Hi, we need a household robot that vacuums and mops in one pass, 300,000 a year. It goes to homes with hard floors, a few rugs and pets. It has to get under sofas, so no taller than 110 mm, and it must drive into a 410 mm gap between chair legs and turn round in there. Keep it under 5.5 kg dry. It should cross 18 mm door sills, do at least 0.25 m/s and never fall down the stairs.

What people complain about is edges and dirty mops. I want the floor mopped to within 10 mm of the skirting, and dust swept to within 20 mm of a square corner. It mustn't wipe dirty water round the house, so the mop has to be cleaned while it works. Over rugs, carry the wet mop at least 8 mm clear of the floor. Give me 200 ml for dust, 90 ml of clean water and room for the same amount dirty. Suction should be 20 kPa or more, sealed. The owner empties the dust by hand, and no finger may reach the fan while that's open.

Electrically it's a 14.4 V machine rated at 80 W, and it should run 50 minutes at that. It backs into our station, which is already designed. The station charges at 20 V, 2 A through two contacts 101 mm apart and 79 mm above the floor. It fills water on the centre line, 82 mm up, and talks by infrared on the centre line, 74 mm up. Dirty water drains when a pin pushes up from below, 43 mm right of the centre line and 155 mm behind the robot's middle.

---

**What the brief comes down to**

Dry mass is budgeted at 4.8 kg. Dust and water add up to 0.3 kg, so the wheels see 5.1 kg × 9.81 = 50 N. The hard cases are:
- mopping beside a wall
- a wet mop over a rug
- turning in 410 mm
- a blocked nozzle at full suction

**A round body that still reaches the wall**

| Question | Option | At the brief's limits | Result |
|---|---|---|---|
| Body | Square front | To turn in 410 mm its corners must lie within 205 mm, so at 353 mm wide it ends √(205² − 176.5²) = 104 mm ahead of the axle | No room ahead of the pack for caster and lidar |
| | Round | 353 mm across; with the mop slid in, only the side brush leaves its circle as it turns | Chosen |
| Mop | Fixed roller behind the wheels | Even in a 410 mm circle its rear corner ends √(205² − 116.5²) = 169 mm out, 36 mm short of the wall | Loses |
| | Spinning pads on arms | Reach the wall, but a flat pad never leaves the floor, so nothing can wring it while it works | Loses |
| | Roller that slides out 58 mm | Pile ends 8.5 mm from the wall | Chosen |
| Lidar | On the roof | 98 + 1.7 gap + 9.8 head + 2 roof = 111.5 mm | Too tall |
| | In the nose, behind a slot | No added height; sees only the front half | Chosen |

**Keeping the nose down**

The roller, its carriage and the dirty water all lie behind the axle. A rear caster would need a well some 36 mm high, exactly where the dirty water box starts at 20 mm. I keep one caster in front and put eight 3 mm steel plates in the nose, about 0.28 kg. The centre of mass is then an estimated 9 mm ahead of the axle with both tanks full. Without the plates it would move back by about 0.28 × 142 / 4.8 = 8 mm, and the robot would tip when it pulls away.

**Wheels, brushes and mop**

Each 72 mm wheel sits on an arm that drops 30 mm. Its spring is stretched 64 mm at 0.11 N/mm, so it pulls with 7 N. That is deliberately weak: a strong spring would jack the body up and take load off the mop.

The main brush hangs in a hinged housing that follows the floor. One side brush sits front right, 159 mm from the centre, and sweeps a radius of 76 mm.

The roller is an aluminium tube with 5 mm of pile. Its module's 0.75 kg and a 4.4 N spring press it on the floor with up to 12 N. Sixteen jets wet it. A steel blade reaches 1.5 mm into the pile and strips the water into a tray, and an air pump draws it from there into the rear box. Three small gearmotors with cranks of 5.75 mm throw lift the side brush, main brush and mop by 10 mm.

| Axis | Needed | Available |
|---|---|---|
| Drive wheel | Carpet 50 × 0.15 = 7.5 N plus mop 12 × 0.6 = 7 N, over two wheels: 0.26 N m | 0.3 N m, 1 peak, 60:1, 80 rpm |
| Roller | 12 N × 0.6 × 22.5 mm = 0.16 N m, plus the blade's drag, to be tested | 0.25 N m, 220 rpm |
| Mop lift | 0.75 kg and a 6 N spring on 5.75 mm: 0.08 N m | 0.1 N m |
| Mop slide | Pile dragged sideways, 7 N | 14 N |
| Main brush | Carpet drag, to be tested | 0.08 N m, 4.3 N at the tips, 8:1 |
| Side brush | Light dust | 0.03 N m, 32:1 |

The last wheel stage carries the highest tooth force. At peak, 1 / 3.75 / 0.0048 = 56 N acts on a 5.8 mm face of module 0.8, which gives about 40 MPa with a form factor of 0.3. Acetal yields at about 65 MPa when cool; its life under warm, repeated peaks isn't shown and has to be tested. A 688 ball bearing carries each wheel just inside the hub.

**Pieces and how they are made**

At 300,000 a year, moulds pay for nearly everything. They ask for 0.6° of draft, walls of about 2 mm and inside radii around 0.8 mm. Edges where the parting steps must lean 4° or more.

| Pieces | Material | Process |
|---|---|---|
| Chassis, bottom cover | PC-ABS V0, as they enclose the pack and the chassis holds the board; plain PC-ABS costs less per kilo, but would leave the pack's underside without a flame-retardant wall | Injection moulding |
| Other covers, deck, bumper, carriage, tanks | PC-ABS | Injection moulding |
| Gear cases, motor clamps, lift frame | PA6-GF30, for stiffness | Injection moulding |
| Gears, cranks | Acetal, which runs dry | Injection moulding |
| Dust bin, windows | PC, clear or polished | Injection moulding |
| Tyres; side brush and vanes | TPE over the hub; TPU | Injection moulding |
| Bellows, fan rings; water seals | EPDM; silicone | Compression moulding |
| Gaskets, pads | Foam | Die cutting |
| Motor pinions of wheels and side brush | Sintered steel | Pressing and sintering |
| Nose plates; scraper | DC01, zinc plated; stainless 304 | Stamping |
| Slide rods, guide posts | Stainless 304 | Sawn from ground rod |
| Roller tube | Aluminium 6063, anodised | Sawn from drawn tube |

Bought in are the motors, the fan (25 kPa sealed), pumps, lidar, camera, sensors, bearings, screws and an 83.5 Wh pack.

**Leads and hoses that must move**

The mop's lead and two hoses lie in free loops that cover the 58 mm slide and the lift. Each wheel's lead loops through its hood for the arm's drop. The pack pushes up onto three blades, so it drops out without a lead. Battery, power switch and fan have plugs of their own series with different pole counts, so they can't be swapped.

**Building it and opening it again**

1. Fit sensors, caster, wheels, bumper, nose plates and side brush drive to the chassis.
2. Turn it over for brush unit, pack and bottom covers.
3. From above, fit carriage, fan, tank, pumps and the panel that meets the station.
4. Add lidar, camera and board, and plug in the leads, the battery last.
5. Close the deck and rear wall.

The owner lifts a magnetic top cover to take out the bin. The main brush comes out behind two latches, the roller slides out sideways, the tray drops down and the dirty water box pulls out at the rear.

**Verdict on each target**

| Target | Verdict |
|---|---|
| Height 110 mm | Met: 98 |
| 410 mm gap | Met: 369 wide with the mop out; turning, with the mop slid in, takes about 385 for the side brush's arm, and its bristles bend |
| 5.5 kg dry | 4.8 by estimate; to be weighed |
| 18 mm sill | Nose slope reaches 20.8 mm. At the edge a smooth 72 mm tyre would need a grip of tan 60° = 1.7, so its blocks must hook on, or grow; climbing to be tested |
| 0.25 m/s | Met: π × 0.072 m × 80 / 60 s = 0.30 m/s |
| Stairs | Missed in reverse: five drop sensors, but none at the right rear, where the mop is. Before release a sixth must look down from the rear floor behind the mop's bay; room is tight there, so its seat has to be worked out. Forward, the front pair looks 30 mm ahead of the trailing caster's axle: stopping there from 0.30 m/s takes 0.3² / 0.06 = 1.5 m/s², to be tested |
| Mop 10 mm from skirting | Met along walls: 8.5, on the right side. Missed at corners, where the slid-in mop ends 176.5 − 126 = 50.5 short; firmware must add a pass with it out, and what that leaves has to be worked out |
| Corner 20 mm | Met with the mop slid in and both walls touched: 353/2 × √2 − 159.1 − 76.3 = 14, right-hand corners only. With it out the body stays 16 mm further from the wall and 26 mm is left, so firmware must slide the mop in at corners |
| One pass, pet hair | Brushes sweep the mop's whole path ahead of it; hair pick-up to be tested |
| Mop cleaned as it works | Jets, blade and tray do it; result to be tested |
| Mop 8 mm clear | Crank gives 10; the frame's give leaves an estimated 8.8 at the lower end; to be tested |
| Dust 200 ml | Met: 96.8 × 40.8 × 56 mm = 221 |
| Water 90 ml, clean and dirty | About 110 ml each; sensor trip points to be tested |
| 20 kPa | Fan rated 25 sealed at 55 W; losses to be tested. Missed while all else runs at its ratings: the 31.5 W then left for the fan give about 25 × (31.5 / 55)^(2/3) = 17. 20 kPa takes 55 × (20 / 25)^1.5 = 39 W, so the other drives must give up 8 W, or the buyer allow 88 |
| Fan out of reach | Met: guard gaps of 5 mm, under the 5.6 mm of the smallest test finger |
| 50 minutes | Met when new: 83.5 Wh / 80 W = 63; at 80% capacity just 50, so ageing has to be tested |
| 80 W | Not shown: firmware must give the fan only what the rest leaves, and isn't in the model yet. At their ratings fan, brushes, wheels and roller alone would take 55 + 15 + 8 + 8 + 1.5 = 87.5 W. Pumps and electronics take up to 16 W more, so at worst the fan gets 80 − 32.5 − 16 = 31.5 W |
| Station | Met: contacts, filling, infrared and drain at the given places |

Weak spots I accept:
- The lidar can't see behind.
- The nose plates are dead weight.
- The bumper is only about 1 mm thick in front of the side brush, where the lifted hub needs room; its strength in a knock has to be worked out.

Three I don't accept, so they stay open:
- Suction falls to about 17 kPa, short of the 20 asked for, while all else runs at its ratings. The other drives must give up 8 W, or the buyer allow 88.
- The mop stops short of the skirting at corners.
- The robot can't sense a stair's edge at its right rear. The sixth drop sensor that this needs isn't in the model yet.

design.py (build123d, millimetres) builds the pieces and their assembly, and ends with product, the parts list, where each made piece names the folder of its shop programs. Its other words: bodies: what moves as one, the first standing still; joins: how the copies of a body hold; joints: a tree, each at 0 in the pose drawn; lifted: off the floor for this move; stops: copies that meet at the end of a range; couples: gears, screws, belts and cables; followers: pushed along until they touch; rolls: how it runs on the floor; springs: their two ends; cables: drawn only; order: each copy with the way it comes from, and how far; show: about six seconds of the product at work; along: threaded on before the wire is fixed; bends: pressed aside as the other moves; limbs: a latch, tab or flap that bends as part of its piece; yearly: how many are made in a year; spec: the ratings, loads, sizes and flows of such a product; drives: what moves each axis; tools: tool points with their payload. Part 1 of 5:

FILE: design.py
"""Robot vacuum with a sliding roller mop. It drives toward -y; its left is +x. Housings are drawn about the robot's centre, turning pieces about their axis."""

from math import acos, atan2, cos, degrees, dist, hypot, pi, radians, sin, sqrt, tan

from build123d import *


def polar(length, angle, at=(0, 0)):
    return at[0] + length * cos(radians(angle)), at[1] + length * sin(radians(angle))


def bearing_of(a, b):
    return degrees(atan2(b[1] - a[1], b[0] - a[0]))


def apex(a, b, reach, hand=1):
    """The point that lies at the same reach from a and b."""
    return polar(reach, bearing_of(a, b) + hand * degrees(acos(dist(a, b) / 2 / reach)), a)


def both(*places):
    return [(side * x, y) for x, y in places for side in SIDES]


SIDES = (1, -1)  # left, right

# Mouldings and screws
WALL, THIN, RIB, SKIN = 2, 1.6, 2.4, 3
DRAFT, PRESS = 0.6, 0.08
LEAN = tan(radians(DRAFT))
STEP_DRAFT = 4  # of an edge along which the mould's parting steps
ROOT = 0.8  # radius of inside corners, half of a thin wall
FOAM = 3  # gaskets of the air path, squeezed to 2
BOSS, PILOT, CLEAR = 6.4, 2.3, 3.3  # for 2.9 thread-forming screws
SMALL_BOSS, SMALL_PILOT, SMALL_CLEAR = 4.8, 1.7, 2.6  # for 2.2 thread-forming screws
HEADS = {2.2: (4.2, 1.8), 2.5: (5, 2.1), 2.9: (5.5, 2.4), 3: (5.6, 2.4)}

# Body
BODY_R, STRIP_R, HEIGHT = 175, 176.5, 98
FLOOR_Z, FLAT_R, CORE_R, RIM_Z = 10, 142, 167, 17.5
PLATE_Z, PLATE_TOP, PLATE_R = 19, 22, 171.6
NOSE = 1.8
BOSS_TOP, WELL_TOP = 30, 66
DECK_Z, DECK_TOP, FLANGE_TOP, SKIRT_Z = 86, 89, 91, 32.5
LID_R, LID_TOP, LID_FLAT_R, LID_SEAM = 158, 96.5, 128, 75
SCOOP_Y, SCOOP_REACH, SCOOP_R = 20, 96, 950
TRIM_AT, TRIM_ARM, TRIM_WIDTH, TRIM_DOT, TRIM_FOOT = (0, -98), 38.5, 12.5, 30, 93.8
TRIM_ANGLES = (90, 210, 330)
TRIM_LEGS, TRIM_STROKE, PEG_D = [polar(25, a, TRIM_AT) for a in TRIM_ANGLES], 1.2, 2.6
KEY_ROOT, KEY_SWING = TRIM_LEGS[0][1] - 4, 1.2
REAR_START, REAR_FOOT = 8, 18
GRILLE_Y, GRILLE_Z, GRILLE_PITCH, GRILLE_SLOTS, GRILLE_BLIND = (18, 40), 27, 5, 11, 5
CONTACT_ANGLE, CONTACT_Z, CONTACT_SIZE, CONTACT_SHEET, CONTACT_R = 17, 79, (28, 10), 0.4, 173.4
DOCK_HALF, DOCK_Z, DOCK_FOOT, DOCK_SCREWS = 71.4, (69.6, 87.7), 76, both((67, 149))  # the panel that meets the station
DOCK_LINTEL, DOCK_LENSES, DOCK_LENS_D = DOCK_Z[1] + 0.3, [(x, 73.6) for x in (-12, 0, 12)], 4  # receiver, emitter, receiver
# The robot stands on two wheels and its caster alone. Two stacks of steel in the nose keep its centre of mass ahead of the axle with both tanks full
WEIGHT_Z, WEIGHT_SHEET, WEIGHT_PLATES, WEIGHT_SCREWS, WEIGHT_PEG = 31.5, 3, 4, both((43.5, -138.5)), 3.6
WEIGHT_TOP = WEIGHT_Z + WEIGHT_PLATES * WEIGHT_SHEET
COVER_SCREWS = both((65, -126), (153.4, 27), (110, 31)) + [(-88, -77), (107, -78)]
FLOOR_SCREWS = both((79, 141)) + [(82, 78)]
FLOOR_TOP_SCREWS = [(60, 30), (-92.5, 30)]
RUNNER_SCREWS, RUNNER_SEAT, RUNNER_FOOT = both((30, 146)), 13.4, 15.2
LABEL, DRAIN, WEEP_HOLE = (-56, 56, -105, -71), (-43, 155), (80, 96)
CLIFFS = both((46, -152), (140, -75.5)) + [(136, 86)]
CLIFF_SIZE = (7, 16)
CARPET_AT, CARPET_D = (-51, -126), 13
DECK_POSTS = [(106, -104), (-80, -71.5)]
HOOD_POSTS = [(128, -56), (138, 28)]
SHELF_POSTS = [(-52, 131), (62, 130)]
MAGNETS, MAGNET_Z, DECK_SPRUE = both((95, -72), (112, 55)), 91.5, (-20, -25)
PANEL_PEGS, PANEL_SCREWS = both((104, 86), (38, 124)), both((100, 68))
TALL_RIBS = [((90, -104), (102, -104)), ((106, -100), (106, -86)), ((90, -92), (128, -92)), ((54, -105), (54, -120)), ((40, -114), (68, -114)),
    ((-54.4, -65), (-54.4, -92)), ((-54.4, -86), (-49, -86)),
             ((92, -114), (92, -128)), ((76, -114), (108, -114))]
LOW_RIBS = [((70, 53), (140, 53)), ((70, 78), (124, 78)), ((70, 100), (128, 100)), ((98, 53), (98, 124)), ((120, 53), (120, 108))]
DECK_RIBS = [((-92, -12), (-10, -12)), ((-150, 52), (-92, 52)), ((-92, 52), (-92, -52)), ((-150, 40), (-92, 40)), ((-120, 52), (-120, -30)), ((116, -28), (116, 36)),
    ((116, 4), (156, 4)),
             ((-148, -4), (-148, 52)), ((-150, 16), (-120, 16)), ((140, -20), (140, 4)), ((116, -20), (146, -20))]
LID_RIBS = [((-x, y), (x, y)) for x, y in ((114, -50), (125, -12), (122, 14), (100, 60))] + [((x, -y), (x, 60)) for x, y in both((42, 116), (72, 100))]
COVER_RIBS = [((-90, -68), (-50.5, -68)), ((-50.5, -68), (-50.5, -106.5)), ((-50.5, -106.5), (91.5, -106.5)), ((91.5, -106.5), (91.5, -75)), ((91.5, -92), (110, -92)),
              ((36, -106.5), (36, -138)), ((-36, -106.5), (-36, -138)), ((80, -106.5), (80, -118)), ((-50.5, -88), (-74, -88))]
FLOOR_RIBS = [((-98, y), (x, y)) for x, y in ((98, 22), (99.5, 38))] + [((x, 12), (x, 50)) for x in (-70, -40, -10, 20, 48, 80)] + [((66, y), (x, y))
    for x, y in ((122, 62), (104, 92), (82, 112))] + [((100, 38), (100, 98)), ((-40, 132), (40, 132))]
ROCKER_AT, SPEAKER_AT, KEY_HATCH = (8, -32), (122, -84), (-8, 8, -121, -107)

# Bumper
BUMPER_END, BUMPER_FOOT, STRIP_Z, STRIP_IN, BUMPER_TRAVEL = -2, 26, 22.2, 168, 3
BUMPER_R, BUMPER_TOP_R, STRIP_BOSS = 175.6, 174.4, 4.6
BUMPER_INSIDE = [(172.7, BUMPER_FOOT), (171.8, 89), (169.8, 91.5)]
SLOT_HALF, SLOT_Z, SLOT_POST = 100, (47, 65.5), 71
CAMERA_GAP, CAMERA_GAP_TOP = 44, 87
EDGE_GAP = (-57.5, -13.5, 33.5, 66.5)
NOTCH_ANGLE, NOTCH_TOP, NOTCH_HALF, NOTCH_FOOT, STRIP_THICK = 225, 47.6, 23, 36, 3.8
STRIP_SCREWS = [polar(171, a) for a in (185, 207, 242, 260, 280, 298, 333, 355)]
BUMPER_POSTS, POST_D, POST_TOP = both((65, -145), (162, -22)), 5, 24.5
BUMPER_FLOAT, GUIDE_WASHER = 1, (9, 3.2, 0.8)  # the sideways travel of its two ends; the washers' outside, bore and thickness
BUMPER_SPRING_X, BUMPER_SPRING_Y, BUMPER_SPRING_Z = 78, (-145, -128), 27.6
SWITCH_AT, SWITCH_EAR = (160, 0), (9.6, 3)  # the ear's reach and height

# Gears: module, teeth, profile shift
FINE, COARSE = 0.6, 0.8
PINION, WHEEL, OUTPUT, FINAL, SLIDE_TEETH, SHIFT = 12, 48, 24, 45, 16, 0.3
FACE, PINION_FACE, GAP = 3.5, 4.4, 0.4
STAGE = FINE * (PINION + WHEEL) / 2
LAST_STAGE = FINE * (WHEEL + OUTPUT) / 2
GEAR_ROOM = 16  # inside radius of a case round a fine wheel
PIN_D, PIN_LENGTH, MOTOR_HOLES = 2, 16, 8.5
PIN_SEAT, SHAFT_FLAT, END_PLAY = PIN_D - 0.02, 0.3, 0.12  # every gear's pin is shut in between two blind holes
PIN_CAP, PIN_ROOM = 1, 0.6  # the lid's hole takes a pin that is 0.5 over its length
SMALL_FRAME, LARGE_FRAME = (PIN_D, 6.4, MOTOR_HOLES), (2.3, 10, 8)  # shaft, boss and screw circle's radius of the 310 and 370 motors, and of the 385
HEX, HEX_CORNER = 6.5, 0.6  # driving hexagons: across the flats, and their corners' radius

# Drive wheels, on the left side; places across the robot are (y, z)
TRACK, TYRE_D, TYRE_WIDTH, TYRE_BLOCKS, RIM_D = 270, 72, 22, 20, 62
AXLE, PIVOT, SWING = (0, TYRE_D / 2), (-55, 24), 31
DRIVE_MOTOR = (-48.5, 52)
DRIVE_SECOND = polar(COARSE * (PINION + FINAL) / 2, 187.5, AXLE)
DRIVE_FIRST = apex(DRIVE_MOTOR, DRIVE_SECOND, STAGE)
DRIVE_LID, DRIVE_RIM, DRIVE_STEP, DRIVE_BACK, DRIVE_BEARING = 103, 104.6, 115, 121, 121
DRIVE_LAYER, FINAL_WEB = DRIVE_RIM + 0.6, 8.6
DRIVE_PINS, PIVOT_X, PIVOT_LENGTH = [(102.4, DRIVE_FIRST), (106, DRIVE_SECOND)], 98.4, 55
DRIVE_LUGS = [polar(22.8, 74, AXLE), polar(22.8, -35, AXLE), (-56.5, 35)]
HORN_LEAN, HORN_HALF, HORN_THICK, HORN_NECK = -13, 3, 3, 2.6
SPRING_Z, SPRING_END, SPRING_PEG = 81, 36, 3.8
HOOD_IN, HOOD_TOP, PIVOT_LEDGE = 97.4, 76, DRIVE_LID - 0.3
HOOD_LUGS = [(95.6, -70), (133, -68), (125, 44)]
DROP_SWITCH, DROP_EAR = (113.5, -40), 6

# Caster
CASTER_AT, CASTER_WELL, CASTER_TRAIL, CASTER_D, CASTER_WIDTH = (0, -132), 51, 10, 27, 20
FORK_R, FORK_TOP, STEM_TOP = 24.5, 30, 42
STEM_PROFILE = [(0, 0), (1.8, 0), (2, 0.5), (2, 14), (3.5, 14), (3.5, 15.3), (3.2, 15.6), (0, 15.6)]

# Side brush
SIDE_AT, SIDE_WELL, SIDE_FLARE, HUB_D, HUB_Z = (-113, -112), 62, 110, 25, (14, 42)
SIDE_IDLER = polar(LAST_STAGE, 45, SIDE_AT)
SIDE_SECOND = polar(STAGE, -40, SIDE_IDLER)
SIDE_FIRST = polar(STAGE, 50, SIDE_SECOND)
SIDE_MOTOR = polar(STAGE, -60, SIDE_FIRST)
SIDE_FLOOR, SIDE_RIM, SPINDLE_HEX, SPINDLE_Z, CAP_Z = 53, 67.4, 5, (22, 71), 74.5
SIDE_LAYER, SIDE_PIN_Z = SIDE_FLOOR + THIN + 0.6, SIDE_FLOOR + 0.9
SIDE_LUGS = [(-118.4, -95.5), (-97, -126.5), (-62.6, -77.8)]
SIDE_LIFT_ANGLE, SIDE_LIFT_REACH = 30, 18.3
SPINDLE_THREAD = (2.5, 0.45, 2.05, 6, 8)  # M2.5: diameter, pitch, core, depth of thread and of hole
ARM_ROOT, ARM_SLOPE, ARM_D, TUFT_D, TUFT_ANGLE = (-2, 0, 17.5), 28, 4.8, 3.4, 147
TUFT_SOCKET, TUFT_DEPTH = 3.5, 6
TUFT_ROOTS = [(-28, -13.5), (-20.5, -10)]
TUFT_TIPS = [(-69.5, 31.5), (-54, 39.5)]

# Lifts
LIFT, CRANK_PIN, CRANK_END, MICRO_COLLAR, MICRO_SHAFT = 10, 4, 13.8, 1.8, 7.8
FLOAT = 1.5  # roller and main brush sink so far past touching, and press on the floor
HUB_ROOM, HUB_ROOM_TOP = HUB_D + 0.8, HUB_Z[1] + LIFT + 1  # left free behind the bumper for the lifted hub
THROW = (LIFT + FLOAT) / 2
CRANK_START = degrees(acos(1 - FLOAT / THROW))  # past its lowest point, as the tools touch the floor
CRANK_TOP = 180 - CRANK_START
CRANK_TOUCH = FLOAT - THROW + CRANK_PIN / 2  # the top of its pin is then so far above the shaft
CRANK_DOG = (3.9, 6)  # the corner that meets the clamp's stop at the top of the lift: across and along the crank
N20_SIZE, CLAMP_SCREWS = (12, 10, 29), [(10.6, -13), (-10.6, -13)]

# Main brush
BRUSH, BRUSH_D, BRUSH_X, CORE_D, CHEVRON = (-37, 19), 37.6, (-77, 69), 24, 6.5
BRUSH_MID = sum(BRUSH_X) / 2
BRUSH_HINGE, BRUSH_SWING, HINGE_X, HINGE_LENGTH = (4, 17.8), (-2.6, 14), 89.8, 12
FRAME_HALF, FRAME_Y, FRAME_Z, COVER_Z, TUNNEL_R = 96, (-62, 10), (5.5, 15), 3.5, 21
MOUTH = (-80, 72, -55, -22.5)
LATCHES, LATCH_Y, LATCH_WIDTH = [(-45.5, -1), (34.5, 1)], -1.5, 8
LATCH_LEG, LATCH_SPAN, LATCH_FOOT, LATCH_LEDGE, LATCH_BITE = 1.1, 5.9, 12, 10.6, 1.1
RAMP_FOOT, RAMP_TOP, RAMP_WALL, COVER_SEAM = -55.6, 11, 2.7, 82  # the cover's nose rises at 45 degrees to the belly's height
COVER_TABS, COVER_TAB_Z = (-60, 52), FRAME_Z[1] - WALL - 0.2  # the tabs' windows open right through the housing's top wall
BRUSH_IDLER = polar(LAST_STAGE, 90, BRUSH)
BRUSH_FIRST = polar(STAGE, 58, BRUSH_IDLER)
BRUSH_MOTOR = polar(STAGE, 172, BRUSH_FIRST)
BRUSH_FLOOR, BRUSH_RIM = 79.4, 89.9
BRUSH_LAYER, BRUSH_PIN_X = BRUSH_FLOOR + THIN + 0.6, BRUSH_FLOOR - 3.5
BRUSH_LUGS = [polar(18.9, 205, BRUSH_IDLER), polar(20.9, -25, BRUSH_IDLER), polar(18.9, 60, BRUSH_FIRST)]
BRUSH_FEET = [(85, -54), (85, -20)]
COMB_SCREWS = [(-41, -10.5), (26, -10.5)]
BRUSH_CRANK, BRUSH_CRANK_X, BRIDGE_X = (-31.5, 61), -81.5, (-84.5, -42)
DUCT, COLLAR = (-33, 10, 26, 39), 1.2
DUCT_END, COLLAR_END, BELLOWS_FLANGE, FLANGE_REACH = -13, -10, (-1, 0.5), 9

# Dust bin and fan
BIN = (-83.8, 33.8, 2.6, 47.4)
BIN_TOP, FILTER_X, FILTER_FOAM = 84, (17.2, 28.2), 6
BAIL, BAIL_PEG, BAIL_THICK, BAIL_REACH, EAR_WIDTH, EAR_TOP = (25, 88.4), 2.8, 3.2, 21, 10, 92  # the bin's folding handle
GUARD_D, GUARD_DEPTH, GUARD_BAR, FAN_INLET = 28, 4, 1.4, 24
FAN, FAN_X, FAN_D, FAN_NECK, FAN_RING = (23.5, 54), (41.2, 72.2), 49, 35, 42
RING_FLANGE, RING_LENGTH = 2.6, 5
RING_KEY, RING_KEY_ANGLES = 4, (240, 300)  # keys on the rubber rings keep the fan from turning
EXHAUST_Z, EXHAUST_TOP, EXHAUST_X, EXHAUST_SCREWS = 30.5, DECK_Z - 0.35, 74.5, [(86.5, 22), (140, 53)]
EXHAUST_OUTLET = (15, 63.5)
BATTERY, BATTERY_LEAD = (-47, 88, -103.2, -66.6, 13, 50.5), (62, -85)
BATTERY_ROOF, BATTERY_PLUG, BLADES = (52, 55), (16, 12), (-4, 0, 4)  # the pack is pushed up onto three blades, and drops out without a lead

# Roller carriage, fully out
ROLLER, ROLLER_D, ROLLER_X, PILE, TUBE_WALL = (94, 22.5), 45, (-184, -8), 5, 1.5
TUBE_D = ROLLER_D - 2 * PILE
PILE_PITCH, PILE_SEAM = 57.5, (10, 0.6)  # the pile is a wound strip; its seam's width and depth
CARRIAGE_END, CARRIAGE_X, CARRIAGE_Y, CARRIAGE_TOP, SKIRT_Y = -192, (-187.5, 3.5), (54, 114), 58.5, 120.5
TRAY_Z, TRAY_BACK, CEILING = (9.5, 31), 71.3, 47
DISC_D, DISC_SHEET = 31, 0.5
EDGE_WHEELS, EDGE_WHEEL_X, EDGE_WHEEL_Z, EDGE_WHEEL_D = (72, 107.5), -188.7, (38, 48.5), 7.5
LID_SCREWS = [(-181, 60.5), (-118, 107), (-76, 60.5), (-50, 100), (-50, 78), (-12, 100), (-12, 78)]
SCRAPER_SCREWS = [(x, 66.2) for x in (-160, -95, -30)]
JETS, FORK_PITCH = [(x, ROLLER[0]) for x in range(-171, -20, 10)], 2.5
BAR_PEGS = [(x, 84.5) for x, _ in (JETS[0], JETS[-1])]  # they set the water bar over its jets
FINE_GROOVE, WATER_GROOVE = (1, 0.4), (1.2, 0.7)  # width and depth
DIRTY_PORT, CLEAN_PORT, LEAD_PORT = (-136, 59.9), (-136, 83.5), (-146, 75)
MOTOR_LEAD, CAP_FLOOR = (-6, 6), (3, 6)  # the lead's place beside the roller's axis; the floor of the cap that it passes
TUBE_SCREWS = [polar(16.5, a, ROLLER) for a in (0, 90, 180)]
TUBE_END, TRAY_LATCH, TRAY_STEM = -78, (-175.8, 63), (2.6, 4)
TRAY_HOOK, TRAY_LIP, TRAY_FILTER_Z = 42, 27, 16
BAY = (69, 51, 124)
SLIDE_TRAVEL, RODS, ROD_Z, ROD_D, ROD_X, LUGS_X = 58, (59.5, 108.5), 64.5, 5, (-70, 65.5), (-66, -2.5)
LIFT_PLATE, GUIDES, SLEEVE_Z, SPRING_SEAT = 72.2, both((81, 132)), 34, 60
LIFT_RIB_Z = (63.2, 69.8)  # the lift frame's deep ribs clear the rack, its low ones the carriage's lugs
LIFT_RIB_X, LIFT_RIB_Y = (-20, 12.4), (101, 106.5, 112)  # its ribs beside the slide's motor, and those that run past the crank
LIFT_RIB_INSET, CRANK_GAP = 2, 20  # its end ribs stand back for the hoses, its rear rib opens for the crank
BUSH_FLANGE, KNURL = 0.8, 3.5
GUIDE_D = 4.76  # 3/16 inch rod, which leaves the mop room to follow the floor
SLIDE_PINION, SLIDE_FACE, RACK_Y = (-3, LIFT_PLATE - 5), 72.5, (65, 69.5)
SHELF_TOP, ROLLER_CRANK_X, ROLLER_CRANK_Y = 70.2, -30, 129

# Water
BOX_HALF, BOX_FRONT, BOX_Z, WEIR_Z = 70.5, 127.6, (20, 62), 46
BOX_PORTS, BOX_RAILS, BOX_LINTEL = [(-61, 139), (54, 138)], 66, 69.3
BOX_CATCH, SEAL_GAP, SPIGOT, BEAD = 163.5, 1.3, 4, (-2.8, -1.6)
PUMPS, PUMP_SIZE = [(24, 153.5), (6, 136.5)], (36, 12.6, 12.6)  # water, air
TANK = [(74, 64.5), (141, 64.5), (141, 72), (127, 101), (109, 121), (74, 121)]  # it holds 110 ml
TANK_TOP, TANK_EARS, TANK_PORTS, TANK_VENT = 79, [(145, 69), (98, 126)], [(92, 104), (108, 98)], (116, 80)
FILL_AT, DRAIN_D = (0, 82), 12
BOX_SENSOR, BOX_MAGNET, TANK_SENSOR = (145, 54), (65, 146), (88, TANK_TOP - 6)  # on the bay's side (y, z), in the box's lid, on the tank's back (x, z)

# Lidar, camera, boards
LIDAR_AT, LIDAR_D, LIDAR_FLOOR, LIDAR_BACK, LIDAR_ROOF = (0, -147), 23, 47, -139, 61
LIDAR_HALF = 92.5  # tray and roof end square
LIDAR_POSTS, LIDAR_SCREWS, LIDAR_SEAT = both((34, -128)), both((26, -150)), LIDAR_FLOOR - 1
BEZEL, BEZEL_Y, GLASS = (-40, 40, 59, 83.5), (-163, -149), (-28, 28, 61.5, 78.5)
BEZEL_SCREWS = both((35, 73))
DOCK_EYES, DOCK_EYE_LENS = both((48.5, -153)), 5
EDGE_PANE, EDGE_PANE_X, EDGE_SCREWS = (-50, -14, 34.5, 65.5), -158, [(-143, -55), (-143, -33)]
BOARD, BOARD_Z, BOARD_THICK = (-64, 96, -128, -58), 73, 1.6
BOARD_SCREWS = [(-42, -72.5), (84, -72.5), (21, -93), (-36, -113), (72, -114)]
HEAT_SINK, FINS = (-28, 60, -121, -99, 14), 7
KEY_BOARD, KEY_SCREWS, TAPE = (36, 26), both((13.5, -90)), 0.5
RADIO_AT, ANTENNA_AT = (37, -83), (128, -6)
SOCKETS = {  # the main board's plugs: series, poles, the way that the mouth faces (series GV opens upward), its place
    **{name: (series, poles, (0, 1), (x, BOARD[3])) for name, series, poles, x in (
        ("brush lift", "GH", 5, -56), ("roller lift", "GH", 5, -44.5), ("water pump", "SH", 2, -35), ("air pump", "SH", 2, -27.5), ("slide", "GH", 5, -18),
        ("roller", "PH", 2, -8.5),
        ("switch", "VH", 2, 1), ("fan", "VH", 4, 15), ("main brush", "XH", 2, 29.5))},
    **{name: (series, poles, (0, -1), (x, BOARD[2])) for name, series, poles, x in (
        ("side brush", "GH", 2, -52), ("cliff 4", "GH", 3, -43.5), ("cliff 2", "GH", 3, -34.5), ("carpet", "GH", 3, -25.5), ("right dock", "GH", 3, -16.5),
        ("camera", "FH", 12, -3), ("lidar", "GH", 4, 11),
        ("left dock", "GH", 3, 21), ("cliff 1", "GH", 3, 30), ("cliff 3", "GH", 3, 39), ("cliff 5", "GH", 3, 48), ("speaker", "GH", 2, 56.5), ("charge", "PH", 2, 65),
        ("left bumper", "GH", 3, 74))},
    **{name: (series, poles, (1, 0), (BOARD[1], y)) for name, series, poles, y in (("left wheel", "PH", 5, -83), ("left drop", "GH", 2, -94), ("battery", "VH", 3, -118))},
    **{name: (series, poles, (-1, 0), (BOARD[0], y)) for name, series, poles, y in (
        ("right wheel", "PH", 5, -72), ("right drop", "GH", 2, -99), ("edge", "GH", 4, -108), ("right bumper", "GH", 3, -117.5))},
    "key": ("FH", 6, (0, -1), (0, -111)),
    "side lift": ("GV", 5, (1, 0), (-59.5, -86)),
    **{name: ("GV", poles, (0, -1), (x, -62.5)) for name, poles, x in (("rear dock", 5, 55), ("box sensor", 4, 66.5), ("tank sensor", 3, 76.5))},
}


# ---------------------------------------------------------------- sketches and features

PLANES = {"x": Plane.YZ, "y": Plane.XZ, "z": Plane.XY}


def disc(d, at=(0, 0)):
    return Face(Wire.make_circle(d / 2)).moved(Location(tuple(at)))


def discs(d, places):
    return [disc(d, at) for at in places]


def ring(outer, inner, at=(0, 0)):
    return disc(outer, at) - disc(inner, at)


def outline(*corners):
    """A closed sketch through corners (u, v), or (u, v, radius) where they are rounded."""
    runs = []
    for before, corner, after in zip(corners[-1:] + corners[:-1], corners, corners[1:] + corners[:1]):
        at = Vector(corner[:2])
        if len(corner) < 3 or not corner[2]:
            runs.append([at])
            continue
        back, on = (Vector(before[:2]) - at).normalized(), (Vector(after[:2]) - at).normalized()
        half, radius = radians(back.get_angle(on)) / 2, corner[2]
        runs.append([at + back * radius / tan(half), at + (back + on).normalized() * (radius / sin(half) - radius), at + on * radius / tan(half)])
    edges = []
    for run, following in zip(runs, runs[1:] + runs[:1]):
        if len(run) == 3:
            edges.append(Edge.make_three_point_arc(*run))
        if (following[0] - run[-1]).length > 1e-5:
            edges.append(Edge.make_line(run[-1], following[0]))
    face = Face(Wire(edges))
    return face if face.normal_at().Z > 0 else -face


def rect(u0, u1, v0, v1, r=0, grow=0):
    u0, u1, v0, v1 = min(u0, u1) - grow, max(u0, u1) + grow, min(v0, v1) - grow, max(v0, v1) + grow
    return outline((u0, v0, r), (u1, v0, r), (u1, v1, r), (u0, v1, r))


def patch(width, height, at=(0, 0), angle=0, r=0):
    return rect(-width / 2, width / 2, -height / 2, height / 2, r).moved(Location(tuple(at), angle))


def bar(a, b):
    """A rib between two points."""
    return patch(dist(a, b) + WALL, WALL, ((a[0] + b[0]) / 2, (a[1] + b[1]) / 2), bearing_of(a, b))


def hexagon(across, r=0):
    return outline(*[(*polar(across / sqrt(3), 60 * k), r) for k in range(6)])


def rounded(sketch, r):
    """The sketch with a radius in every sharp corner."""
    face = sketch.faces()[0]
    turns = [(before @ 1, (before % 1).get_angle(edge % 0)) for wire in face.wires() for edges in [list(wire.order_edges())]
        for before, edge in zip(edges[-1:] + edges, edges)]
    return face.fillet_2d(r, [vertex for vertex in face.vertices() if any(angle > 5 and (at - Vector(vertex)).length < 1e-4 for at, angle in turns)])


def belt(*wheels, grow=0):
    """The outline drawn tight round circles (centre, radius), listed counter-clockwise."""
    wheels = [(at, r + grow) for at, r in wheels]
    leave = [bearing_of(a, b) - degrees(acos((ra - rb) / dist(a, b))) for (a, ra), (b, rb) in zip(wheels, wheels[1:] + wheels[:1])]
    edges = []
    for k, (at, r) in enumerate(wheels):
        start, (to, next_r) = leave[k - 1], wheels[(k + 1) % len(wheels)]
        edges.append(Edge.make_three_point_arc(polar(r, start, at), polar(r, start + (leave[k] - start) % 360 / 2, at), polar(r, leave[k], at)))
        edges.append(Edge.make_line(polar(r, leave[k], at), polar(next_r, leave[k], to)))
    return Face(Wire(edges))


def slot(a, b, d):
    return belt((a, d / 2), (b, d / 2))


def keyway(d, at, to, draft=1):
    """A round seat that opens toward the level 'to', with draft."""
    return belt((at, d / 2), ((at[0], to), d / 2 + abs(to - at[1]) * sin(radians(draft))))


def flatted(d, flat):
    return disc(d) & rect(-d, d, -d, flat - d / 2)


def grown(face, by):
    return Face(face.outer_wire().offset_2d(by, kind=Kind.INTERSECTION))


def toothed(module, teeth, shift=0):
    """Involute teeth of 20 degrees with backlash; one points along +u."""
    pitch, pressure = module * teeth / 2, radians(20)
    base, tip, root = pitch * cos(pressure), pitch + module * (0.9 + shift), pitch - module * (1.2 - shift)
    involute = lambda a: tan(a) - a
    half = lambda r: degrees((pi / 2 + 2 * shift * tan(pressure) - 0.1) / teeth + involute(pressure) - involute(acos(min(base / r, 1))))
    radii, edges = (root, (root + tip) / 2 + 0.2 * module, tip), []
    for k in range(teeth):
        middle = 360 * k / teeth
        up, down = [polar(r, middle - half(r)) for r in radii], [polar(r, middle + half(r)) for r in radii[::-1]]
        edges += [Edge.make_three_point_arc(*up), Edge.make_line(up[-1], down[0]), Edge.make_three_point_arc(*down),
            Edge.make_line(down[-1], polar(root, middle + 360 / teeth - half(root)))]
    return Face(Wire(edges))


def prisms(sketch, start, end, draft=DRAFT, along="z"):
    """The sketch, true at start, extruded to end; from 3 mm on it narrows by the draft. Along x it is drawn in (y, z), along y in (x, z)."""
    sign, solids = -1 if along == "y" else 1, []
    way = Vector(0, 0, sign * (end - start))
    for face in [f for s in (sketch if isinstance(sketch, list) else [sketch]) for f in s.faces()]:
        solid = Solid.extrude(face.moved(Location((0, 0, sign * start))), way)
        if draft and (way.length > 3 or draft != DRAFT):
            solid = solid.draft([f for f in solid.faces() if abs(f.normal_at().Z) < 0.5], Plane((0, 0, sign * start), z_dir=way), draft)
        solids.append(solid.moved(PLANES[along].location))
    return solids


def prism(sketch, start, end, draft=DRAFT, along="z"):
    return prisms(sketch, start, end, draft, along)[0]


def pad(sketch, start, end, draft=DRAFT, along="z"):
    add(prisms(sketch, start, end, draft, along))


def pocket(sketch, start, end, draft=DRAFT, along="z"):
    add(prisms(sketch, start, end, draft, along), mode=Mode.SUBTRACT)


def hollow(sketch, start, end, r=ROOT, draft=DRAFT, along="z"):
    """A pocket whose floor meets its walls in a radius."""
    for room in prisms(sketch, start, end, draft, along):
        add(room.fillet(r, edges_at(room, end, along)), mode=Mode.SUBTRACT)


def edges_at(shape, level, along="z"):
    """The edges that lie wholly on one level."""
    return shape.edges().filter_by(lambda edge: all(abs(tuple(edge @ t)["xyz".index(along)] - level) < 1e-4 for t in (0, 0.3, 1)))


def inside_corners(part):
    """The edges at which two faces meet in a sharp inside corner."""
    first, corners = {}, ShapeList()
    for face in part.faces():
        for edge in face.edges():
            normal = face.normal_at(edge @ 0.4)
            if edge in first and first[edge].cross(normal).dot(edge % 0.4) > 0.5:
                corners.append(edge)
            first[edge] = normal
    return corners


def boss(d, places, start, end, r=ROOT, along="z"):
    """Round bosses on a wall, with a radius at the root."""
    way = 1 if end > start else -1
    post = turned((0, -way * 0.1), (d / 2 + r, -way * 0.1), (d / 2 + r, 0), (d / 2, 0, r), (d / 2 - abs(end - start) * LEAN, end - start), (0, end - start))
    add([post.moved(PLANES[along].location * Pos(*at, start)) for at in places])


def holes(d, places, start, end, along="z"):
    pocket(discs(d, places), start, end, 0, along)


def both_ways(profile, middle, half):
    """A latch's profile, drawn with draft to both sides of its parting."""
    add(prisms(profile, middle, middle + half) + prisms(profile, middle, middle - half))


def side_cores(cores, cored=True):
    """Takes out what the mould's slides form; cores are listed by the way that they are drawn."""
    if cored:
        add([core for way in cores.values() for core in way], mode=Mode.SUBTRACT)


def turned(*profile, at=(0, 0)):
    """The profile (radius, height) revolved about an upright axis; its seam lies at the rear."""
    return Solid.revolve(outline(*profile).moved(Plane.YZ.location), 360, Axis.Z).moved(Location(tuple(at)))


def posts(places, top):
    """Tall screw posts on the chassis plate, cored from below."""
    pad(discs(10.6, places), PLATE_TOP, top - 8)
    pad(discs(BOSS, places), top - 8, top)
    pocket(discs(7.2, places), PLATE_Z, top - 10)
    holes(PILOT, places, top - 10, top)


def shifted(place, points):
    """Where points (u, v) of a piece's x-z plane lie on the floor plan."""
    return [tuple((place * Pos(u, 0, v)).position)[:2] for u, v in points]


def on_x(x, at, turn=0, way=1):
    """A piece's z axis laid across the robot, at (y, z)."""
    return Plane((x, *at), x_dir=(0, 1, 0), z_dir=(way, 0, 0)).location * Rot(0, 0, way * turn)


def on_y(y, at, way=1):
    return Plane((at[0], y, at[1]), x_dir=(1, 0, 0), z_dir=(0, way, 0)).location


def on_z(z, at, turn=0, way=1):
    return Plane((*at, z), x_dir=(1, 0, 0), z_dir=(0, 0, way)).location * Rot(0, 0, turn)


def phases(*stages):
    """The angles at which a train's teeth mesh, from the output back to the motor; a stage is (wheel's centre, teeth, driver's centre, teeth)."""
    angles = [0]
    for at, teeth, driver, driver_teeth in stages:
        line = bearing_of(at, driver)
        angles.append(line + 180 + 180 / driver_teeth - (angles[-1] - line) * teeth / driver_teeth)
    return angles


def motor_holes(motor, gear, frame=SMALL_FRAME):
    return [polar(frame[2], bearing_of(motor, gear) + a, motor) for a in (90, -90)]


def lift_place(face, toward, up=(0, 0, 1)):
    """A micro gearmotor with its face at a point, its shaft toward a side and its seat below."""
    return Plane(face, x_dir=Vector(up).cross(Vector(toward)), z_dir=toward).location


SIDE_SEAT = CAP_Z - CRANK_TOUCH - N20_SIZE[1] / 2
SIDE_LIFT = lift_place((*polar(SIDE_LIFT_REACH, SIDE_LIFT_ANGLE, SIDE_AT), SIDE_SEAT + 5), (*polar(-1, SIDE_LIFT_ANGLE), 0))
BRUSH_LIFT = lift_place((BRUSH_CRANK_X, *BRUSH_CRANK), (-1, 0, 0))
ROLLER_LIFT = lift_place((ROLLER_CRANK_X, ROLLER_CRANK_Y, SHELF_TOP + 5), (0, -1, 0))
SLIDE_DRIVE = lift_place((SLIDE_PINION[0], SLIDE_FACE, SLIDE_PINION[1]), (0, -1, 0), (0, 0, -1))
MICRO_MOTORS = [SIDE_LIFT, BRUSH_LIFT, ROLLER_LIFT, SLIDE_DRIVE]


# ---------------------------------------------------------------- chassis and skin


def cliff_patch(at, grow=0):
    return patch(CLIFF_SIZE[0] + 2 * grow, CLIFF_SIZE[1] + 2 * grow, at, bearing_of((0, 0), at), 1 + grow)


def fan_notch(top):
    return keyway(FAN_RING, FAN, top) + [keyway(RING_KEY, polar(FAN_RING / 2, a, FAN), FAN[1]) for a in RING_KEY_ANGLES]


def open_well(plan, mouths, top):
    """The block of a well on the chassis plate. Cavity and core shut on each other across its open sides, which lean further."""
    add(prism(plan, PLATE_TOP, top) & prism(mouths, PLATE_TOP, top, STEP_DRAFT))


def make_chassis():
    bay_end, bay_front, bay_back = BAY
    bay = rect(-180, bay_end - 0.6, bay_front + 0.6, bay_back - 0.6, ROOT)
    within = disc(2 * PLATE_R)
    battery = rect(*BATTERY[:4], 1.5, grow=0.6)
    battery_top, bridge_top, brush_front, brush_back = BATTERY_ROOF[1], BRUSH_CRANK[1] - 5, -64, -2.5
    box_bay = rect(-BOX_HALF - 1.5, BOX_HALF + 1.5, bay_back + RIB, 190, 2)
    well = rect(BIN[0] - 1.2, BIN[1] + 1.2, BIN[2] - 1.2, bay_front - RIB)
    clamps = shifted(BRUSH_LIFT, CLAMP_SCREWS), shifted(ROLLER_LIFT, CLAMP_SCREWS)
    low_bosses, ears = COVER_SCREWS[2:] + FLOOR_SCREWS + TANK_EARS, both((SWITCH_AT[0], SWITCH_AT[1] + SWITCH_EAR[0]))
    with BuildPart() as part:
        # plate, with the openings for brush, wheels and carriage
        wheel_hole = ((PIVOT_LEDGE, -62), (147.4, -62), (147.4, 38.5), (122, 38.5), (122, 25), (99.5, 25), (99.5, PIVOT[0] + 5), (PIVOT_LEDGE, PIVOT[0] + 5))
        wheel_holes = [outline(*[(side * x, y, 1.5) for x, y in wheel_hole]) for side in SIDES]
        brush_hole = rect(-97, 97, brush_front, brush_back) + [rect(side * 88, side * 97, brush_back, 9) for side in SIDES]
        pad(disc(2 * CORE_R) + (within & rect(-180, 180, REAR_START + 2.6, 180)) - [bay, brush_hole, *wheel_holes], PLATE_Z, PLATE_TOP)
        nose = turned((CORE_R - 1, PLATE_Z), (CORE_R, PLATE_Z), (CORE_R + NOSE, PLATE_Z + NOSE), (CORE_R + NOSE, PLATE_TOP), (CORE_R - 1, PLATE_TOP))
        add(nose & prism(rect(-180, 180, -180, BUMPER_END), PLATE_Z, PLATE_TOP))
        # walls of the carriage bay, the bin well and the brush bay
        bay_wall = rect(-180, bay_end + RIB, bay_front - RIB, bay_back + RIB) - bay
        well_wall = rect(BIN[0] - 1.2 - RIB, BIN[1] + 1.2 + RIB, BIN[2] - 1.2 - RIB, bay_front - 1) - well - bay
        pad((bay_wall + well_wall) & disc(2 * PLATE_R - 3), PLATE_TOP, WELL_TOP)
        pad(rect(BIN[1] + 2.2, FAN_X[0] - RING_FLANGE, 0.5, bay_front - 1), PLATE_TOP, WELL_TOP)
        pad(rect(-90, 90, brush_front - RIB, brush_front) + patch(8, 5, (DECK_POSTS[1][0], brush_front - 3)), PLATE_TOP, battery_top)
        # wells that open downward
        pad(rect(BATTERY[0] - 3.6, BATTERY[1] + 3.6, BATTERY[2] - 3.6, brush_front), PLATE_TOP, battery_top)
        open_well(rect(-100, 100, brush_front - RIB, BIN[2] - 1.2 - RIB + 1), rect(*BRIDGE_X, -100, 100), bridge_top)
        open_well(rect(-100, 100, brush_front - 1, -17), rect(BRIDGE_X[1] - 5, 40, -100, 100), bridge_top - 0.5)
        open_well(rect(-BOX_HALF - 4.2, BOX_HALF + 4.2, bay_back, 180), within, SHELF_TOP)
        open_well(disc(SIDE_WELL + 2 * SKIN, SIDE_AT), disc(330), SIDE_FLOOR)
        # radii where walls meet the plate and each other, as far as the openings leave room
        behind = lambda at: (brush_back + 1 if at.X > BIN[0] - 2 else bay_front - SKIN) < at.Y < bay_back + 0.4
        ahead = lambda at: at.Y < brush_front - WALL and BRIDGE_X[0] - 1 < at.X < BATTERY[1]
        on_plate = inside_corners(part.part).filter_by(lambda edge: abs(edge.bounding_box().min.Z - PLATE_TOP) < 0.01)
        fillet([edge for edge in on_plate if behind(edge.center()) or ahead(edge.center())], ROOT)
        r = CASTER_WELL / 2
        add(turned((0, PLATE_TOP), (r + WALL, PLATE_TOP), (r + 1.8, 32.5, 3.5), (20, 38, 3.5), (4.6, 38), (4.5, STEM_TOP), (0, STEM_TOP), at=CASTER_AT))
        hollow(battery, PLATE_Z, BATTERY_ROOF[0])
        pocket(rect(BRIDGE_X[0] - 3, 41, brush_front, brush_back), PLATE_TOP, bridge_top - SKIN)
        pocket(box_bay, PLATE_Z, SHELF_TOP - WALL)
        pocket(disc(SIDE_WELL, SIDE_AT), PLATE_Z, SIDE_FLOOR - WALL)
        holes(HUB_D + 2, [SIDE_AT], PLATE_Z, SIDE_FLOOR + 1)
        add(turned((0, PLATE_Z), (r, PLATE_Z), (r - 0.2, 31.6, 1.5), (19.4, 36, 1.5), (4.6, 36), (4.5, 34.2), (0, 34.2), at=CASTER_AT), mode=Mode.SUBTRACT)
        # notches for bellows, fan seal and roller crank
        left, right = DUCT[0] - FLANGE_REACH + 0.2, DUCT[1] + FLANGE_REACH - 0.2
        pocket(outline((left, PLATE_TOP), (right, PLATE_TOP), (right + 0.8, 70), (left - 0.8, 70)), -2, 3, 0, "y")
        pocket(fan_notch(70), BIN[1], FAN_X[0], 0, "x")
        pocket(patch(17, 10, (ROLLER_CRANK_X, bay_back + 1.5)), SHELF_TOP, WELL_TOP + 0.5)
        for side in SIDES:
            pocket(keyway(4.2, BRUSH_HINGE, 14), side * 96, side * 102, 0, "x")
        # ribs, posts and bosses
        pad([bar(a, b) for a, b in TALL_RIBS], PLATE_TOP, 50)
        pad([rect(x - 1.2, x + 1.2, BIN[3] + 0.1, bay_front - 1) for x in (-60, -12, 22)]
            + [rect(BIN[0] - 2.6, BIN[0] - 0.1, y - 1.2, y + 1.2) for y in (12, 38)], PLATE_TOP, 62)  # they hold the bin against its gaskets
        pad([outline((x - way * 3.2, brush_back + 0.3), (x + way * 3.4, brush_back + 0.3), (x + way * 3.4, 0.6), (x + way * 1, 0.6), (x + way * 1, BELLOWS_FLANGE[0]),
            (x - way * 3.2, BELLOWS_FLANGE[0])) for x, way in ((left, -1), (right, 1))], PLATE_TOP, 48, 0.5)  # they back the bellows' flange
        pad([bar(a, b) for a, b in LOW_RIBS], PLATE_TOP, BOSS_TOP - 0.5)
        posts(DECK_POSTS, DECK_Z)
        posts(BOARD_SCREWS[3:], BOARD_Z)
        posts(LIDAR_POSTS, LIDAR_SEAT)
        posts(SIDE_LUGS[2:], SIDE_FLOOR)
        add(prisms(discs(BOSS, low_bosses), PLATE_TOP, BOSS_TOP)
            + prisms(discs(BOSS, EXHAUST_SCREWS), PLATE_TOP, EXHAUST_Z)
            + prisms(discs(BOSS, WEIGHT_SCREWS + COVER_SCREWS[:2]), PLATE_TOP, WEIGHT_Z) + prisms(discs(WEIGHT_PEG, COVER_SCREWS[:2]), WEIGHT_Z, WEIGHT_TOP - 0.5)
            + prisms(discs(SMALL_BOSS, DOCK_SCREWS), SHELF_TOP, DOCK_FOOT)
            + prisms(discs(BOSS, BOARD_SCREWS[:3]), battery_top, BOARD_Z)
            + prisms(discs(BOSS, SHELF_POSTS), SHELF_TOP, DECK_Z)
            + prisms(discs(BOSS, SIDE_LUGS[:2]), SIDE_FLOOR - WALL, 43)
            + prisms(discs(ROD_D + 4, GUIDES), PLATE_TOP, SLEEVE_Z - FLOAT)
            + prisms(discs(POST_D, BUMPER_POSTS), PLATE_TOP, POST_TOP)
            + prisms(discs(SMALL_BOSS, ears), PLATE_TOP, PLATE_TOP + SWITCH_EAR[1])
            + prisms(discs(SMALL_BOSS, clamps[0]), bridge_top - SKIN, bridge_top - 4.5)
            + prisms(discs(SMALL_BOSS, clamps[1]), SHELF_TOP - WALL, SHELF_TOP - 4.8)
            + prisms(discs(7.6, BOX_PORTS), SHELF_TOP, SHELF_TOP + 2)
            + prisms(disc(CARPET_D + 5.6, CARPET_AT), PLATE_TOP, PLATE_Z + 5))
        # spring seats and pump ribs
        seats = [rect(x - 5.2, x + 5.2, BUMPER_SPRING_Y[1] - 5, BUMPER_SPRING_Y[1] + WALL) - rect(x - 3.4, x + 3.4, -140, BUMPER_SPRING_Y[1])
            for x, _ in both((BUMPER_SPRING_X, 0))]
        pump_ribs = [patch(12, THIN, (x, y + way * 9.2)) for x, y in PUMPS for way in SIDES]
        pump_stops = [patch(THIN, 13, (x + way * 7.7, y)) for x, y in PUMPS for way in SIDES]
        add(prisms(seats, PLATE_TOP, WEIGHT_Z) + prisms(pump_ribs, SHELF_TOP, SHELF_TOP + 3) + prisms(pump_stops, SHELF_TOP, SHELF_TOP + 1.4)
            + prisms([rect(x - 4, x + 4, BUMPER_SPRING_Y[1] - 4.8, BUMPER_SPRING_Y[1] + 1) for x, _ in both((BUMPER_SPRING_X, 0))], PLATE_TOP, BUMPER_SPRING_Z - 3.1))
        pocket(rect(-5.5, 5.5, BOX_CATCH - 6, BOX_CATCH + 0.15), SHELF_TOP - WALL, SHELF_TOP)  # the box's latch catches here
        # screw holes
        add(prisms(discs(PILOT, COVER_SCREWS + FLOOR_SCREWS), PLATE_Z, PLATE_Z + 9, 0)
            + prisms(discs(PILOT, TANK_EARS + EXHAUST_SCREWS), EXHAUST_Z, EXHAUST_Z - 9, 0)
            + prisms(discs(PILOT, WEIGHT_SCREWS), WEIGHT_Z, WEIGHT_Z - 9, 0) + prisms(discs(SMALL_PILOT, DOCK_SCREWS), DOCK_FOOT, SHELF_TOP, 0)
            + prisms(discs(PILOT, BOARD_SCREWS[:3]), BOARD_Z - 9, BOARD_Z, 0) + prisms(discs(3.4, BOARD_SCREWS[:3]), battery_top - SKIN, BOARD_Z - 11)
            + prisms(discs(PILOT, SHELF_POSTS), DECK_Z - 9, DECK_Z, 0) + prisms(discs(3.4, SHELF_POSTS), SHELF_TOP - WALL, DECK_Z - 11)
            + prisms(discs(PILOT, SIDE_LUGS[:2]), 43, SIDE_FLOOR, 0)
            + prisms(discs(CLEAR, both(*HOOD_LUGS) + FLOOR_TOP_SCREWS), PLATE_Z, PLATE_TOP)
            + prisms(discs(SMALL_PILOT, BUMPER_POSTS + ears), PLATE_Z, BOSS_TOP, 0)
            + prisms(discs(SMALL_PILOT, clamps[0]), 50, bridge_top, 0) + prisms(discs(SMALL_PILOT, clamps[1]), 65, SHELF_TOP, 0), mode=Mode.SUBTRACT)
        # seats of posts, elbows, sensors and caster; the battery's socket
        add(prisms(discs(GUIDE_D - PRESS / 2, GUIDES), PLATE_TOP, SLEEVE_Z, 0)
            + prisms(discs(4, BOX_PORTS), SHELF_TOP - WALL, SHELF_TOP + 2, 0)
            + prisms([cliff_patch(at) for at in CLIFFS] + discs(2.2, both(SWITCH_AT)), PLATE_Z, PLATE_TOP)
            + prisms(disc(CARPET_D + 2, CARPET_AT), PLATE_Z, 25, 0)
            + prisms(disc(4.2, CASTER_AT), 34, STEM_TOP, 0)
            + prisms(patch(*BATTERY_PLUG, BATTERY_LEAD, r=2), *BATTERY_ROOF), mode=Mode.SUBTRACT)
    return part.part


def make_nose_weight():
    """One notch takes the chassis' peg, the other the leads of the sensors below."""
    half, back = WEIGHT_PEG / 2 + 0.2, -123.2
    notches = [corner for x, y in (COVER_SCREWS[0], (-CARPET_AT[0], CARPET_AT[1]))
        for corner in ((x + half, back, 1), (x + half, y - half, 1.5), (x - half, y - half, 1.5), (x - half, back, 1))]
    plan = outline((30.5, -163.5, 2), (58, -156.3, 10), (85, -143.3, 2), (85, -132, 4), (78, back, 3), *notches, (41.5, back, 2), (41.5, -131, 3), (37, -135, 3), (30.5, -135, 2))
    with BuildPart() as part:
        pad(plan - disc(CLEAR, WEIGHT_SCREWS[0]), 0, WEIGHT_SHEET)
    return part.part

def dish(inset=0):
    """The underside: flat in the middle, rising toward the rim."""
    return turned((0, FLOOR_Z + inset), (FLAT_R - inset / 6, FLOOR_Z + inset, 40), (CORE_R - inset * 1.8, RIM_Z + inset * 0.4), (CORE_R - inset * 1.8, PLATE_Z),
        (0, PLATE_Z))


def screw_wells(places):
    """Counterbored bosses of an underside cover."""
    add([well & dish() for well in prisms(discs(10, places), FLOOR_Z, PLATE_Z)])
    add(prisms(discs(6.4, places), FLOOR_Z, PLATE_Z - WALL) + prisms(discs(CLEAR, places), PLATE_Z - WALL, PLATE_Z), mode=Mode.SUBTRACT)


def cover_split(grow=0):
    """All that lies behind the bottom cover."""
    return outline((-104 - grow, 11 - grow), (104 + grow, 11 - grow), (104 + grow, 49 - grow), (190, 49 - grow), (190, 190), (-190, 190), (-190, 49 - grow),
        (-104 - grow, 49 - grow))


def wheel_gaps(grow=0):
    corners = ((100.8, -62.5), (127, -62.5), (127, -47), (149, -47), (149, 40), (122, 40), (122, 25.5), (100.8, 25.5))
    gaps = [outline(*[(side * x, y, 3) for x, y in corners]) for side in SIDES]
    return [grown(gap, grow) for gap in gaps] if grow else gaps


def make_bottom_cover():
    flare = lambda rise: turned((0, FLOOR_Z - 1), (SIDE_FLARE / 2 + 8, FLOOR_Z - 1 + rise), (SIDE_WELL / 2 + 0.1 + rise * 0.8, 13 + rise),
        (SIDE_WELL / 2 + rise * 0.8 - 0.05, PLATE_Z + 1), (0, PLATE_Z + 1), at=SIDE_AT)
    with BuildPart() as part:
        add(dish())
        openings = lambda grow: [rect(-97, 97, -64.3, 20, grow=grow) + cover_split(grow + 0.15), disc(CASTER_WELL + 2 * grow, CASTER_AT), *wheel_gaps(grow)]
        add(dish(SKIN).cut(flare(SKIN), *prisms(openings(WALL + 0.1), FLOOR_Z, PLATE_Z)), mode=Mode.SUBTRACT)
        pad([bar(a, b) for a, b in COVER_RIBS], FLOOR_Z + 2, PLATE_Z)  # they locate the battery
        screw_wells(COVER_SCREWS)
        add([collar & dish() for collar in prisms([cliff_patch(at, 1.5 + THIN) for at in CLIFFS[:4]], FLOOR_Z, PLATE_Z)])
        add([flare(0), *prisms(openings(0), FLOOR_Z, PLATE_Z)], mode=Mode.SUBTRACT)
        add(turned((CORE_R - 4, PLATE_Z - 4.4), (CORE_R + 1, PLATE_Z - 4.4), (CORE_R + 1, PLATE_Z + 0.6)), mode=Mode.SUBTRACT)  # foot of the slope that climbs a step
        pocket(rect(*LABEL, 3), FLOOR_Z, FLOOR_Z + 0.4)
        add(prisms([patch(7, 12, at) for at in both(HOOD_LUGS[2])], PLATE_Z, PLATE_Z - 2.8, STEP_DRAFT) + prisms(discs(3, BUMPER_POSTS[2:]), PLATE_Z, PLATE_Z - 1),
            mode=Mode.SUBTRACT)  # room for screws
        pocket([cliff_patch(at, 1.5) for at in CLIFFS[:4]] + [disc(CARPET_D + 2.6, CARPET_AT)], FLOOR_Z, PLATE_Z)
        for side in SIDES:
            pocket(keyway(4.2, BRUSH_HINGE, 23, 2 * STEP_DRAFT), side * 96, side * 102, 0, "x")  # cradle of the brush hinge
    return part.part


def make_rear_floor():
    bay_end, bay_front, bay_back = BAY
    flap = (46, 157)
    openings = lambda grow: [rect(-200, 200, -200, 180) - cover_split(-0.15 - grow) + wheel_gaps(grow),
        outline((-190, 45 - grow), (-100 + grow, 45 - grow), (-100 + grow, bay_front - grow), (bay_end - 4 + grow, bay_front - grow), (bay_end - 4 + grow, bay_back - 10 + grow / 2),
            (bay_end - 6 + grow / 2, bay_back + grow), (-190, bay_back + grow))]
    with BuildPart() as part:
        add(dish())
        add(dish(SKIN).cut(*prisms(openings(WALL), FLOOR_Z, PLATE_Z), *prisms([disc(24, DRAIN)], FLOOR_Z, 18.6)), mode=Mode.SUBTRACT)
        pad([bar(a, b) for a, b in FLOOR_RIBS], FLOOR_Z + 1.5, PLATE_Z)
        screw_wells(FLOOR_SCREWS)
        add([boss & dish() for boss in prisms(discs(BOSS, FLOOR_TOP_SCREWS), FLOOR_Z, PLATE_Z) + prisms(discs(8.4, RUNNER_SCREWS), FLOOR_Z, RUNNER_FOOT)
            + prisms(cliff_patch(CLIFFS[4], 1.5 + THIN), FLOOR_Z, PLATE_Z)])
        rails = [rect(side * (BOX_RAILS - 1), side * (BOX_RAILS + 1), 129, 147) + rect(side * BOX_RAILS, side * 75, 140, 142) for side in SIDES]
        add([rail & dish() for rail in prisms(rails, FLOOR_Z, PLATE_Z)]
            + prisms([patch(1.6, 16, at) for at in both((BOX_RAILS, 138))], PLATE_Z, BOX_Z[0]))  # they hold the water box against its seals
        pocket(openings(0), FLOOR_Z, PLATE_Z)
        holes(PILOT, FLOOR_TOP_SCREWS, FLOOR_Z + 1.5, PLATE_Z)
        pocket(slot(*RUNNER_SCREWS, 7.6), PLATE_Z, RUNNER_FOOT)
        pocket(discs(4.8, RUNNER_SCREWS), FLOOR_Z, RUNNER_SEAT)
        holes(SMALL_CLEAR, RUNNER_SCREWS, RUNNER_SEAT, RUNNER_FOOT)
        pocket(cliff_patch(CLIFFS[4], 1.5), FLOOR_Z, PLATE_Z)
        # the box drains between these spokes; their hub guides the station's pin to the valve
        pocket(disc(20, DRAIN) - [disc(6, DRAIN), *[patch(9, 1.6, polar(6.5, a, DRAIN), a) for a in TRIM_ANGLES]], FLOOR_Z, PLATE_Z)
        pocket([disc(3.2, DRAIN), disc(2, WEEP_HOLE)], FLOOR_Z, PLATE_Z)
        pocket(outline((10, FLOOR_Z - 1), (16.5, FLOOR_Z - 1), (10, FLOOR_Z + 3.2)), -97, 97, 0, "x")  # slope behind the main brush
        add((prism(slot(flap, (flap[0], 180), 26) - slot(flap, (flap[0], 180), 24), FLOOR_Z, PLATE_Z, 2) - dish().moved(Pos(0, 0, 0.5))), mode=Mode.SUBTRACT)
    return part.part


def make_box_runner():
    with BuildPart() as part:
        pad(slot(*RUNNER_SCREWS, 7), BOX_Z[0], RUNNER_FOOT)
        pocket(rect(-25, 25, 144.2, 147.8, 1), RUNNER_FOOT, BOX_Z[0] - THIN)
        holes(SMALL_PILOT, RUNNER_SCREWS, RUNNER_FOOT, BOX_Z[0])
    return part.part


def make_deck():
    with BuildPart() as part:
        # a plate with a skirt, which stands behind the bumper and the rear wall
        add(turned((0, DECK_TOP), (CORE_R - 0.1, DECK_TOP), (CORE_R + 0.4, SKIRT_Z), (CORE_R - 2.4, SKIRT_Z), (CORE_R - 2.9, DECK_Z - 1.2), (CORE_R - 4.1, DECK_Z), (0, DECK_Z)))
        gaps = [(rect(-56, 56, -180, -140), DECK_Z), (patch(40, 64, SIDE_AT, NOTCH_ANGLE), DECK_Z), (rect(-180, 180, 14, 66), DECK_Z),
            (rect(-180, -60, 60, 180), DECK_Z), (rect(-80, 108, 110, 180), DECK_Z),
            (rect(-SLOT_HALF, LIDAR_HALF + 0.5, -180, -120), LIDAR_ROOF + WALL + 0.5), (rect(-180, -140, -62, -10), HOOD_TOP + 4)]
        for gap, top in gaps:
            pocket(gap, top, SKIRT_Z - 1, -STEP_DRAFT)
        collar = rect(BIN[0] - 1.8 - RIB, BIN[1] - 2, BIN[2] - 1.8 - RIB, BIN[3] + 1.8 + RIB, 2)  # of the bin well
        pad(collar, DECK_Z, WELL_TOP + 0.5)
        fillet(edges_at(part, DECK_Z).filter_by(lambda edge: edge.center().length < CORE_R - 20), ROOT)
        pocket(rect(BIN[0] - 1.8, BIN[1] + 5, BIN[2] - 1.8, BIN[3] + 1.8, 1), DECK_Z, WELL_TOP + 0.5, -DRAFT)
        pad([bar(a, b) for a, b in DECK_RIBS], DECK_Z, DECK_Z - 7)
        pocket(rect(*BIN, 1, grow=1.8), DECK_Z, DECK_TOP)
        pocket(disc(23, SIDE_AT), DECK_Z, DECK_Z + 1, 30)
        pad(discs(9, MAGNETS) + [disc(4.2, DECK_SPRUE)], DECK_TOP, MAGNET_Z)
        add(prisms(ring(31.4, 28.2, SPEAKER_AT), DECK_Z, DECK_Z - 3) + prisms(discs(SMALL_BOSS, KEY_SCREWS + PANEL_SCREWS), DECK_Z, DECK_Z - 3))
        for x in (BIN[1] + 1.9, EXHAUST_X):  # saddles on the fan's rubber rings
            pad(rect(x, x + WALL, FAN[0] - 20.6, FAN[0] + 20.6), DECK_Z, FAN[1] + 9)
        pocket(disc(FAN_RING, FAN), BIN[1], EXHAUST_X + 4, 0, "x")
        sound = [SPEAKER_AT] + [polar(r, a, SPEAKER_AT) for r in (5, 10) for a in range(0, 360, 60)]
        add(prisms(discs(CLEAR, DECK_POSTS + both(*HOOD_POSTS) + SHELF_POSTS) + discs(ROD_D + 0.2, GUIDES) + discs(2.5, sound)
            + discs(3, PANEL_PEGS + TRIM_LEGS) + discs(BOSS, shifted(SLIDE_DRIVE, CLAMP_SCREWS)) + [patch(19.2, 12.9, ROCKER_AT), rect(*KEY_HATCH, 2)], DECK_Z, DECK_TOP)
            + prisms(discs(6.1, MAGNETS), MAGNET_Z - 3, MAGNET_Z) + prisms(discs(SMALL_PILOT, KEY_SCREWS + PANEL_SCREWS), DECK_Z - 3, DECK_TOP, 0), mode=Mode.SUBTRACT)
    return part.part


def rear_wall_cores():
    """The exhaust grilles at the sides."""
    slots = [rect(*GRILLE_Y, z - 1.2, z + 1.2, 1) for z in [GRILLE_Z + k * GRILLE_PITCH for k in range(GRILLE_SLOTS)]]
    backing = turned((0, 0), (BODY_R - 0.8, 0), (BODY_R - 1.9, HEIGHT), (0, HEIGHT))
    grille = lambda side: prisms(slots[GRILLE_BLIND:], side * 176, side * 165, 1,
        "x") + [blind - backing for blind in prisms(slots[:GRILLE_BLIND], side * 176, side * 165, 1, "x")]
    return {"+X": grille(1), "-X": grille(-1)}


def rear_wall_front():
    """All that lies ahead of the rear wall's two ends."""
    ends = [(side * x, y) for side in SIDES for x, y in ((190, REAR_START + 19), (171.3, REAR_START - 0.2))[::side]]
    return prism(outline((-190, -190), (190, -190), *ends), REAR_FOOT - 1, HEIGHT + 1, -DRAFT)


def dock_opening():
    return outline((-BOX_HALF - 2.2, 10), (BOX_HALF + 2.2, 10), (DOCK_HALF + 0.4, DOCK_LINTEL, 0.4), (-DOCK_HALF - 0.4, DOCK_LINTEL, 0.4))
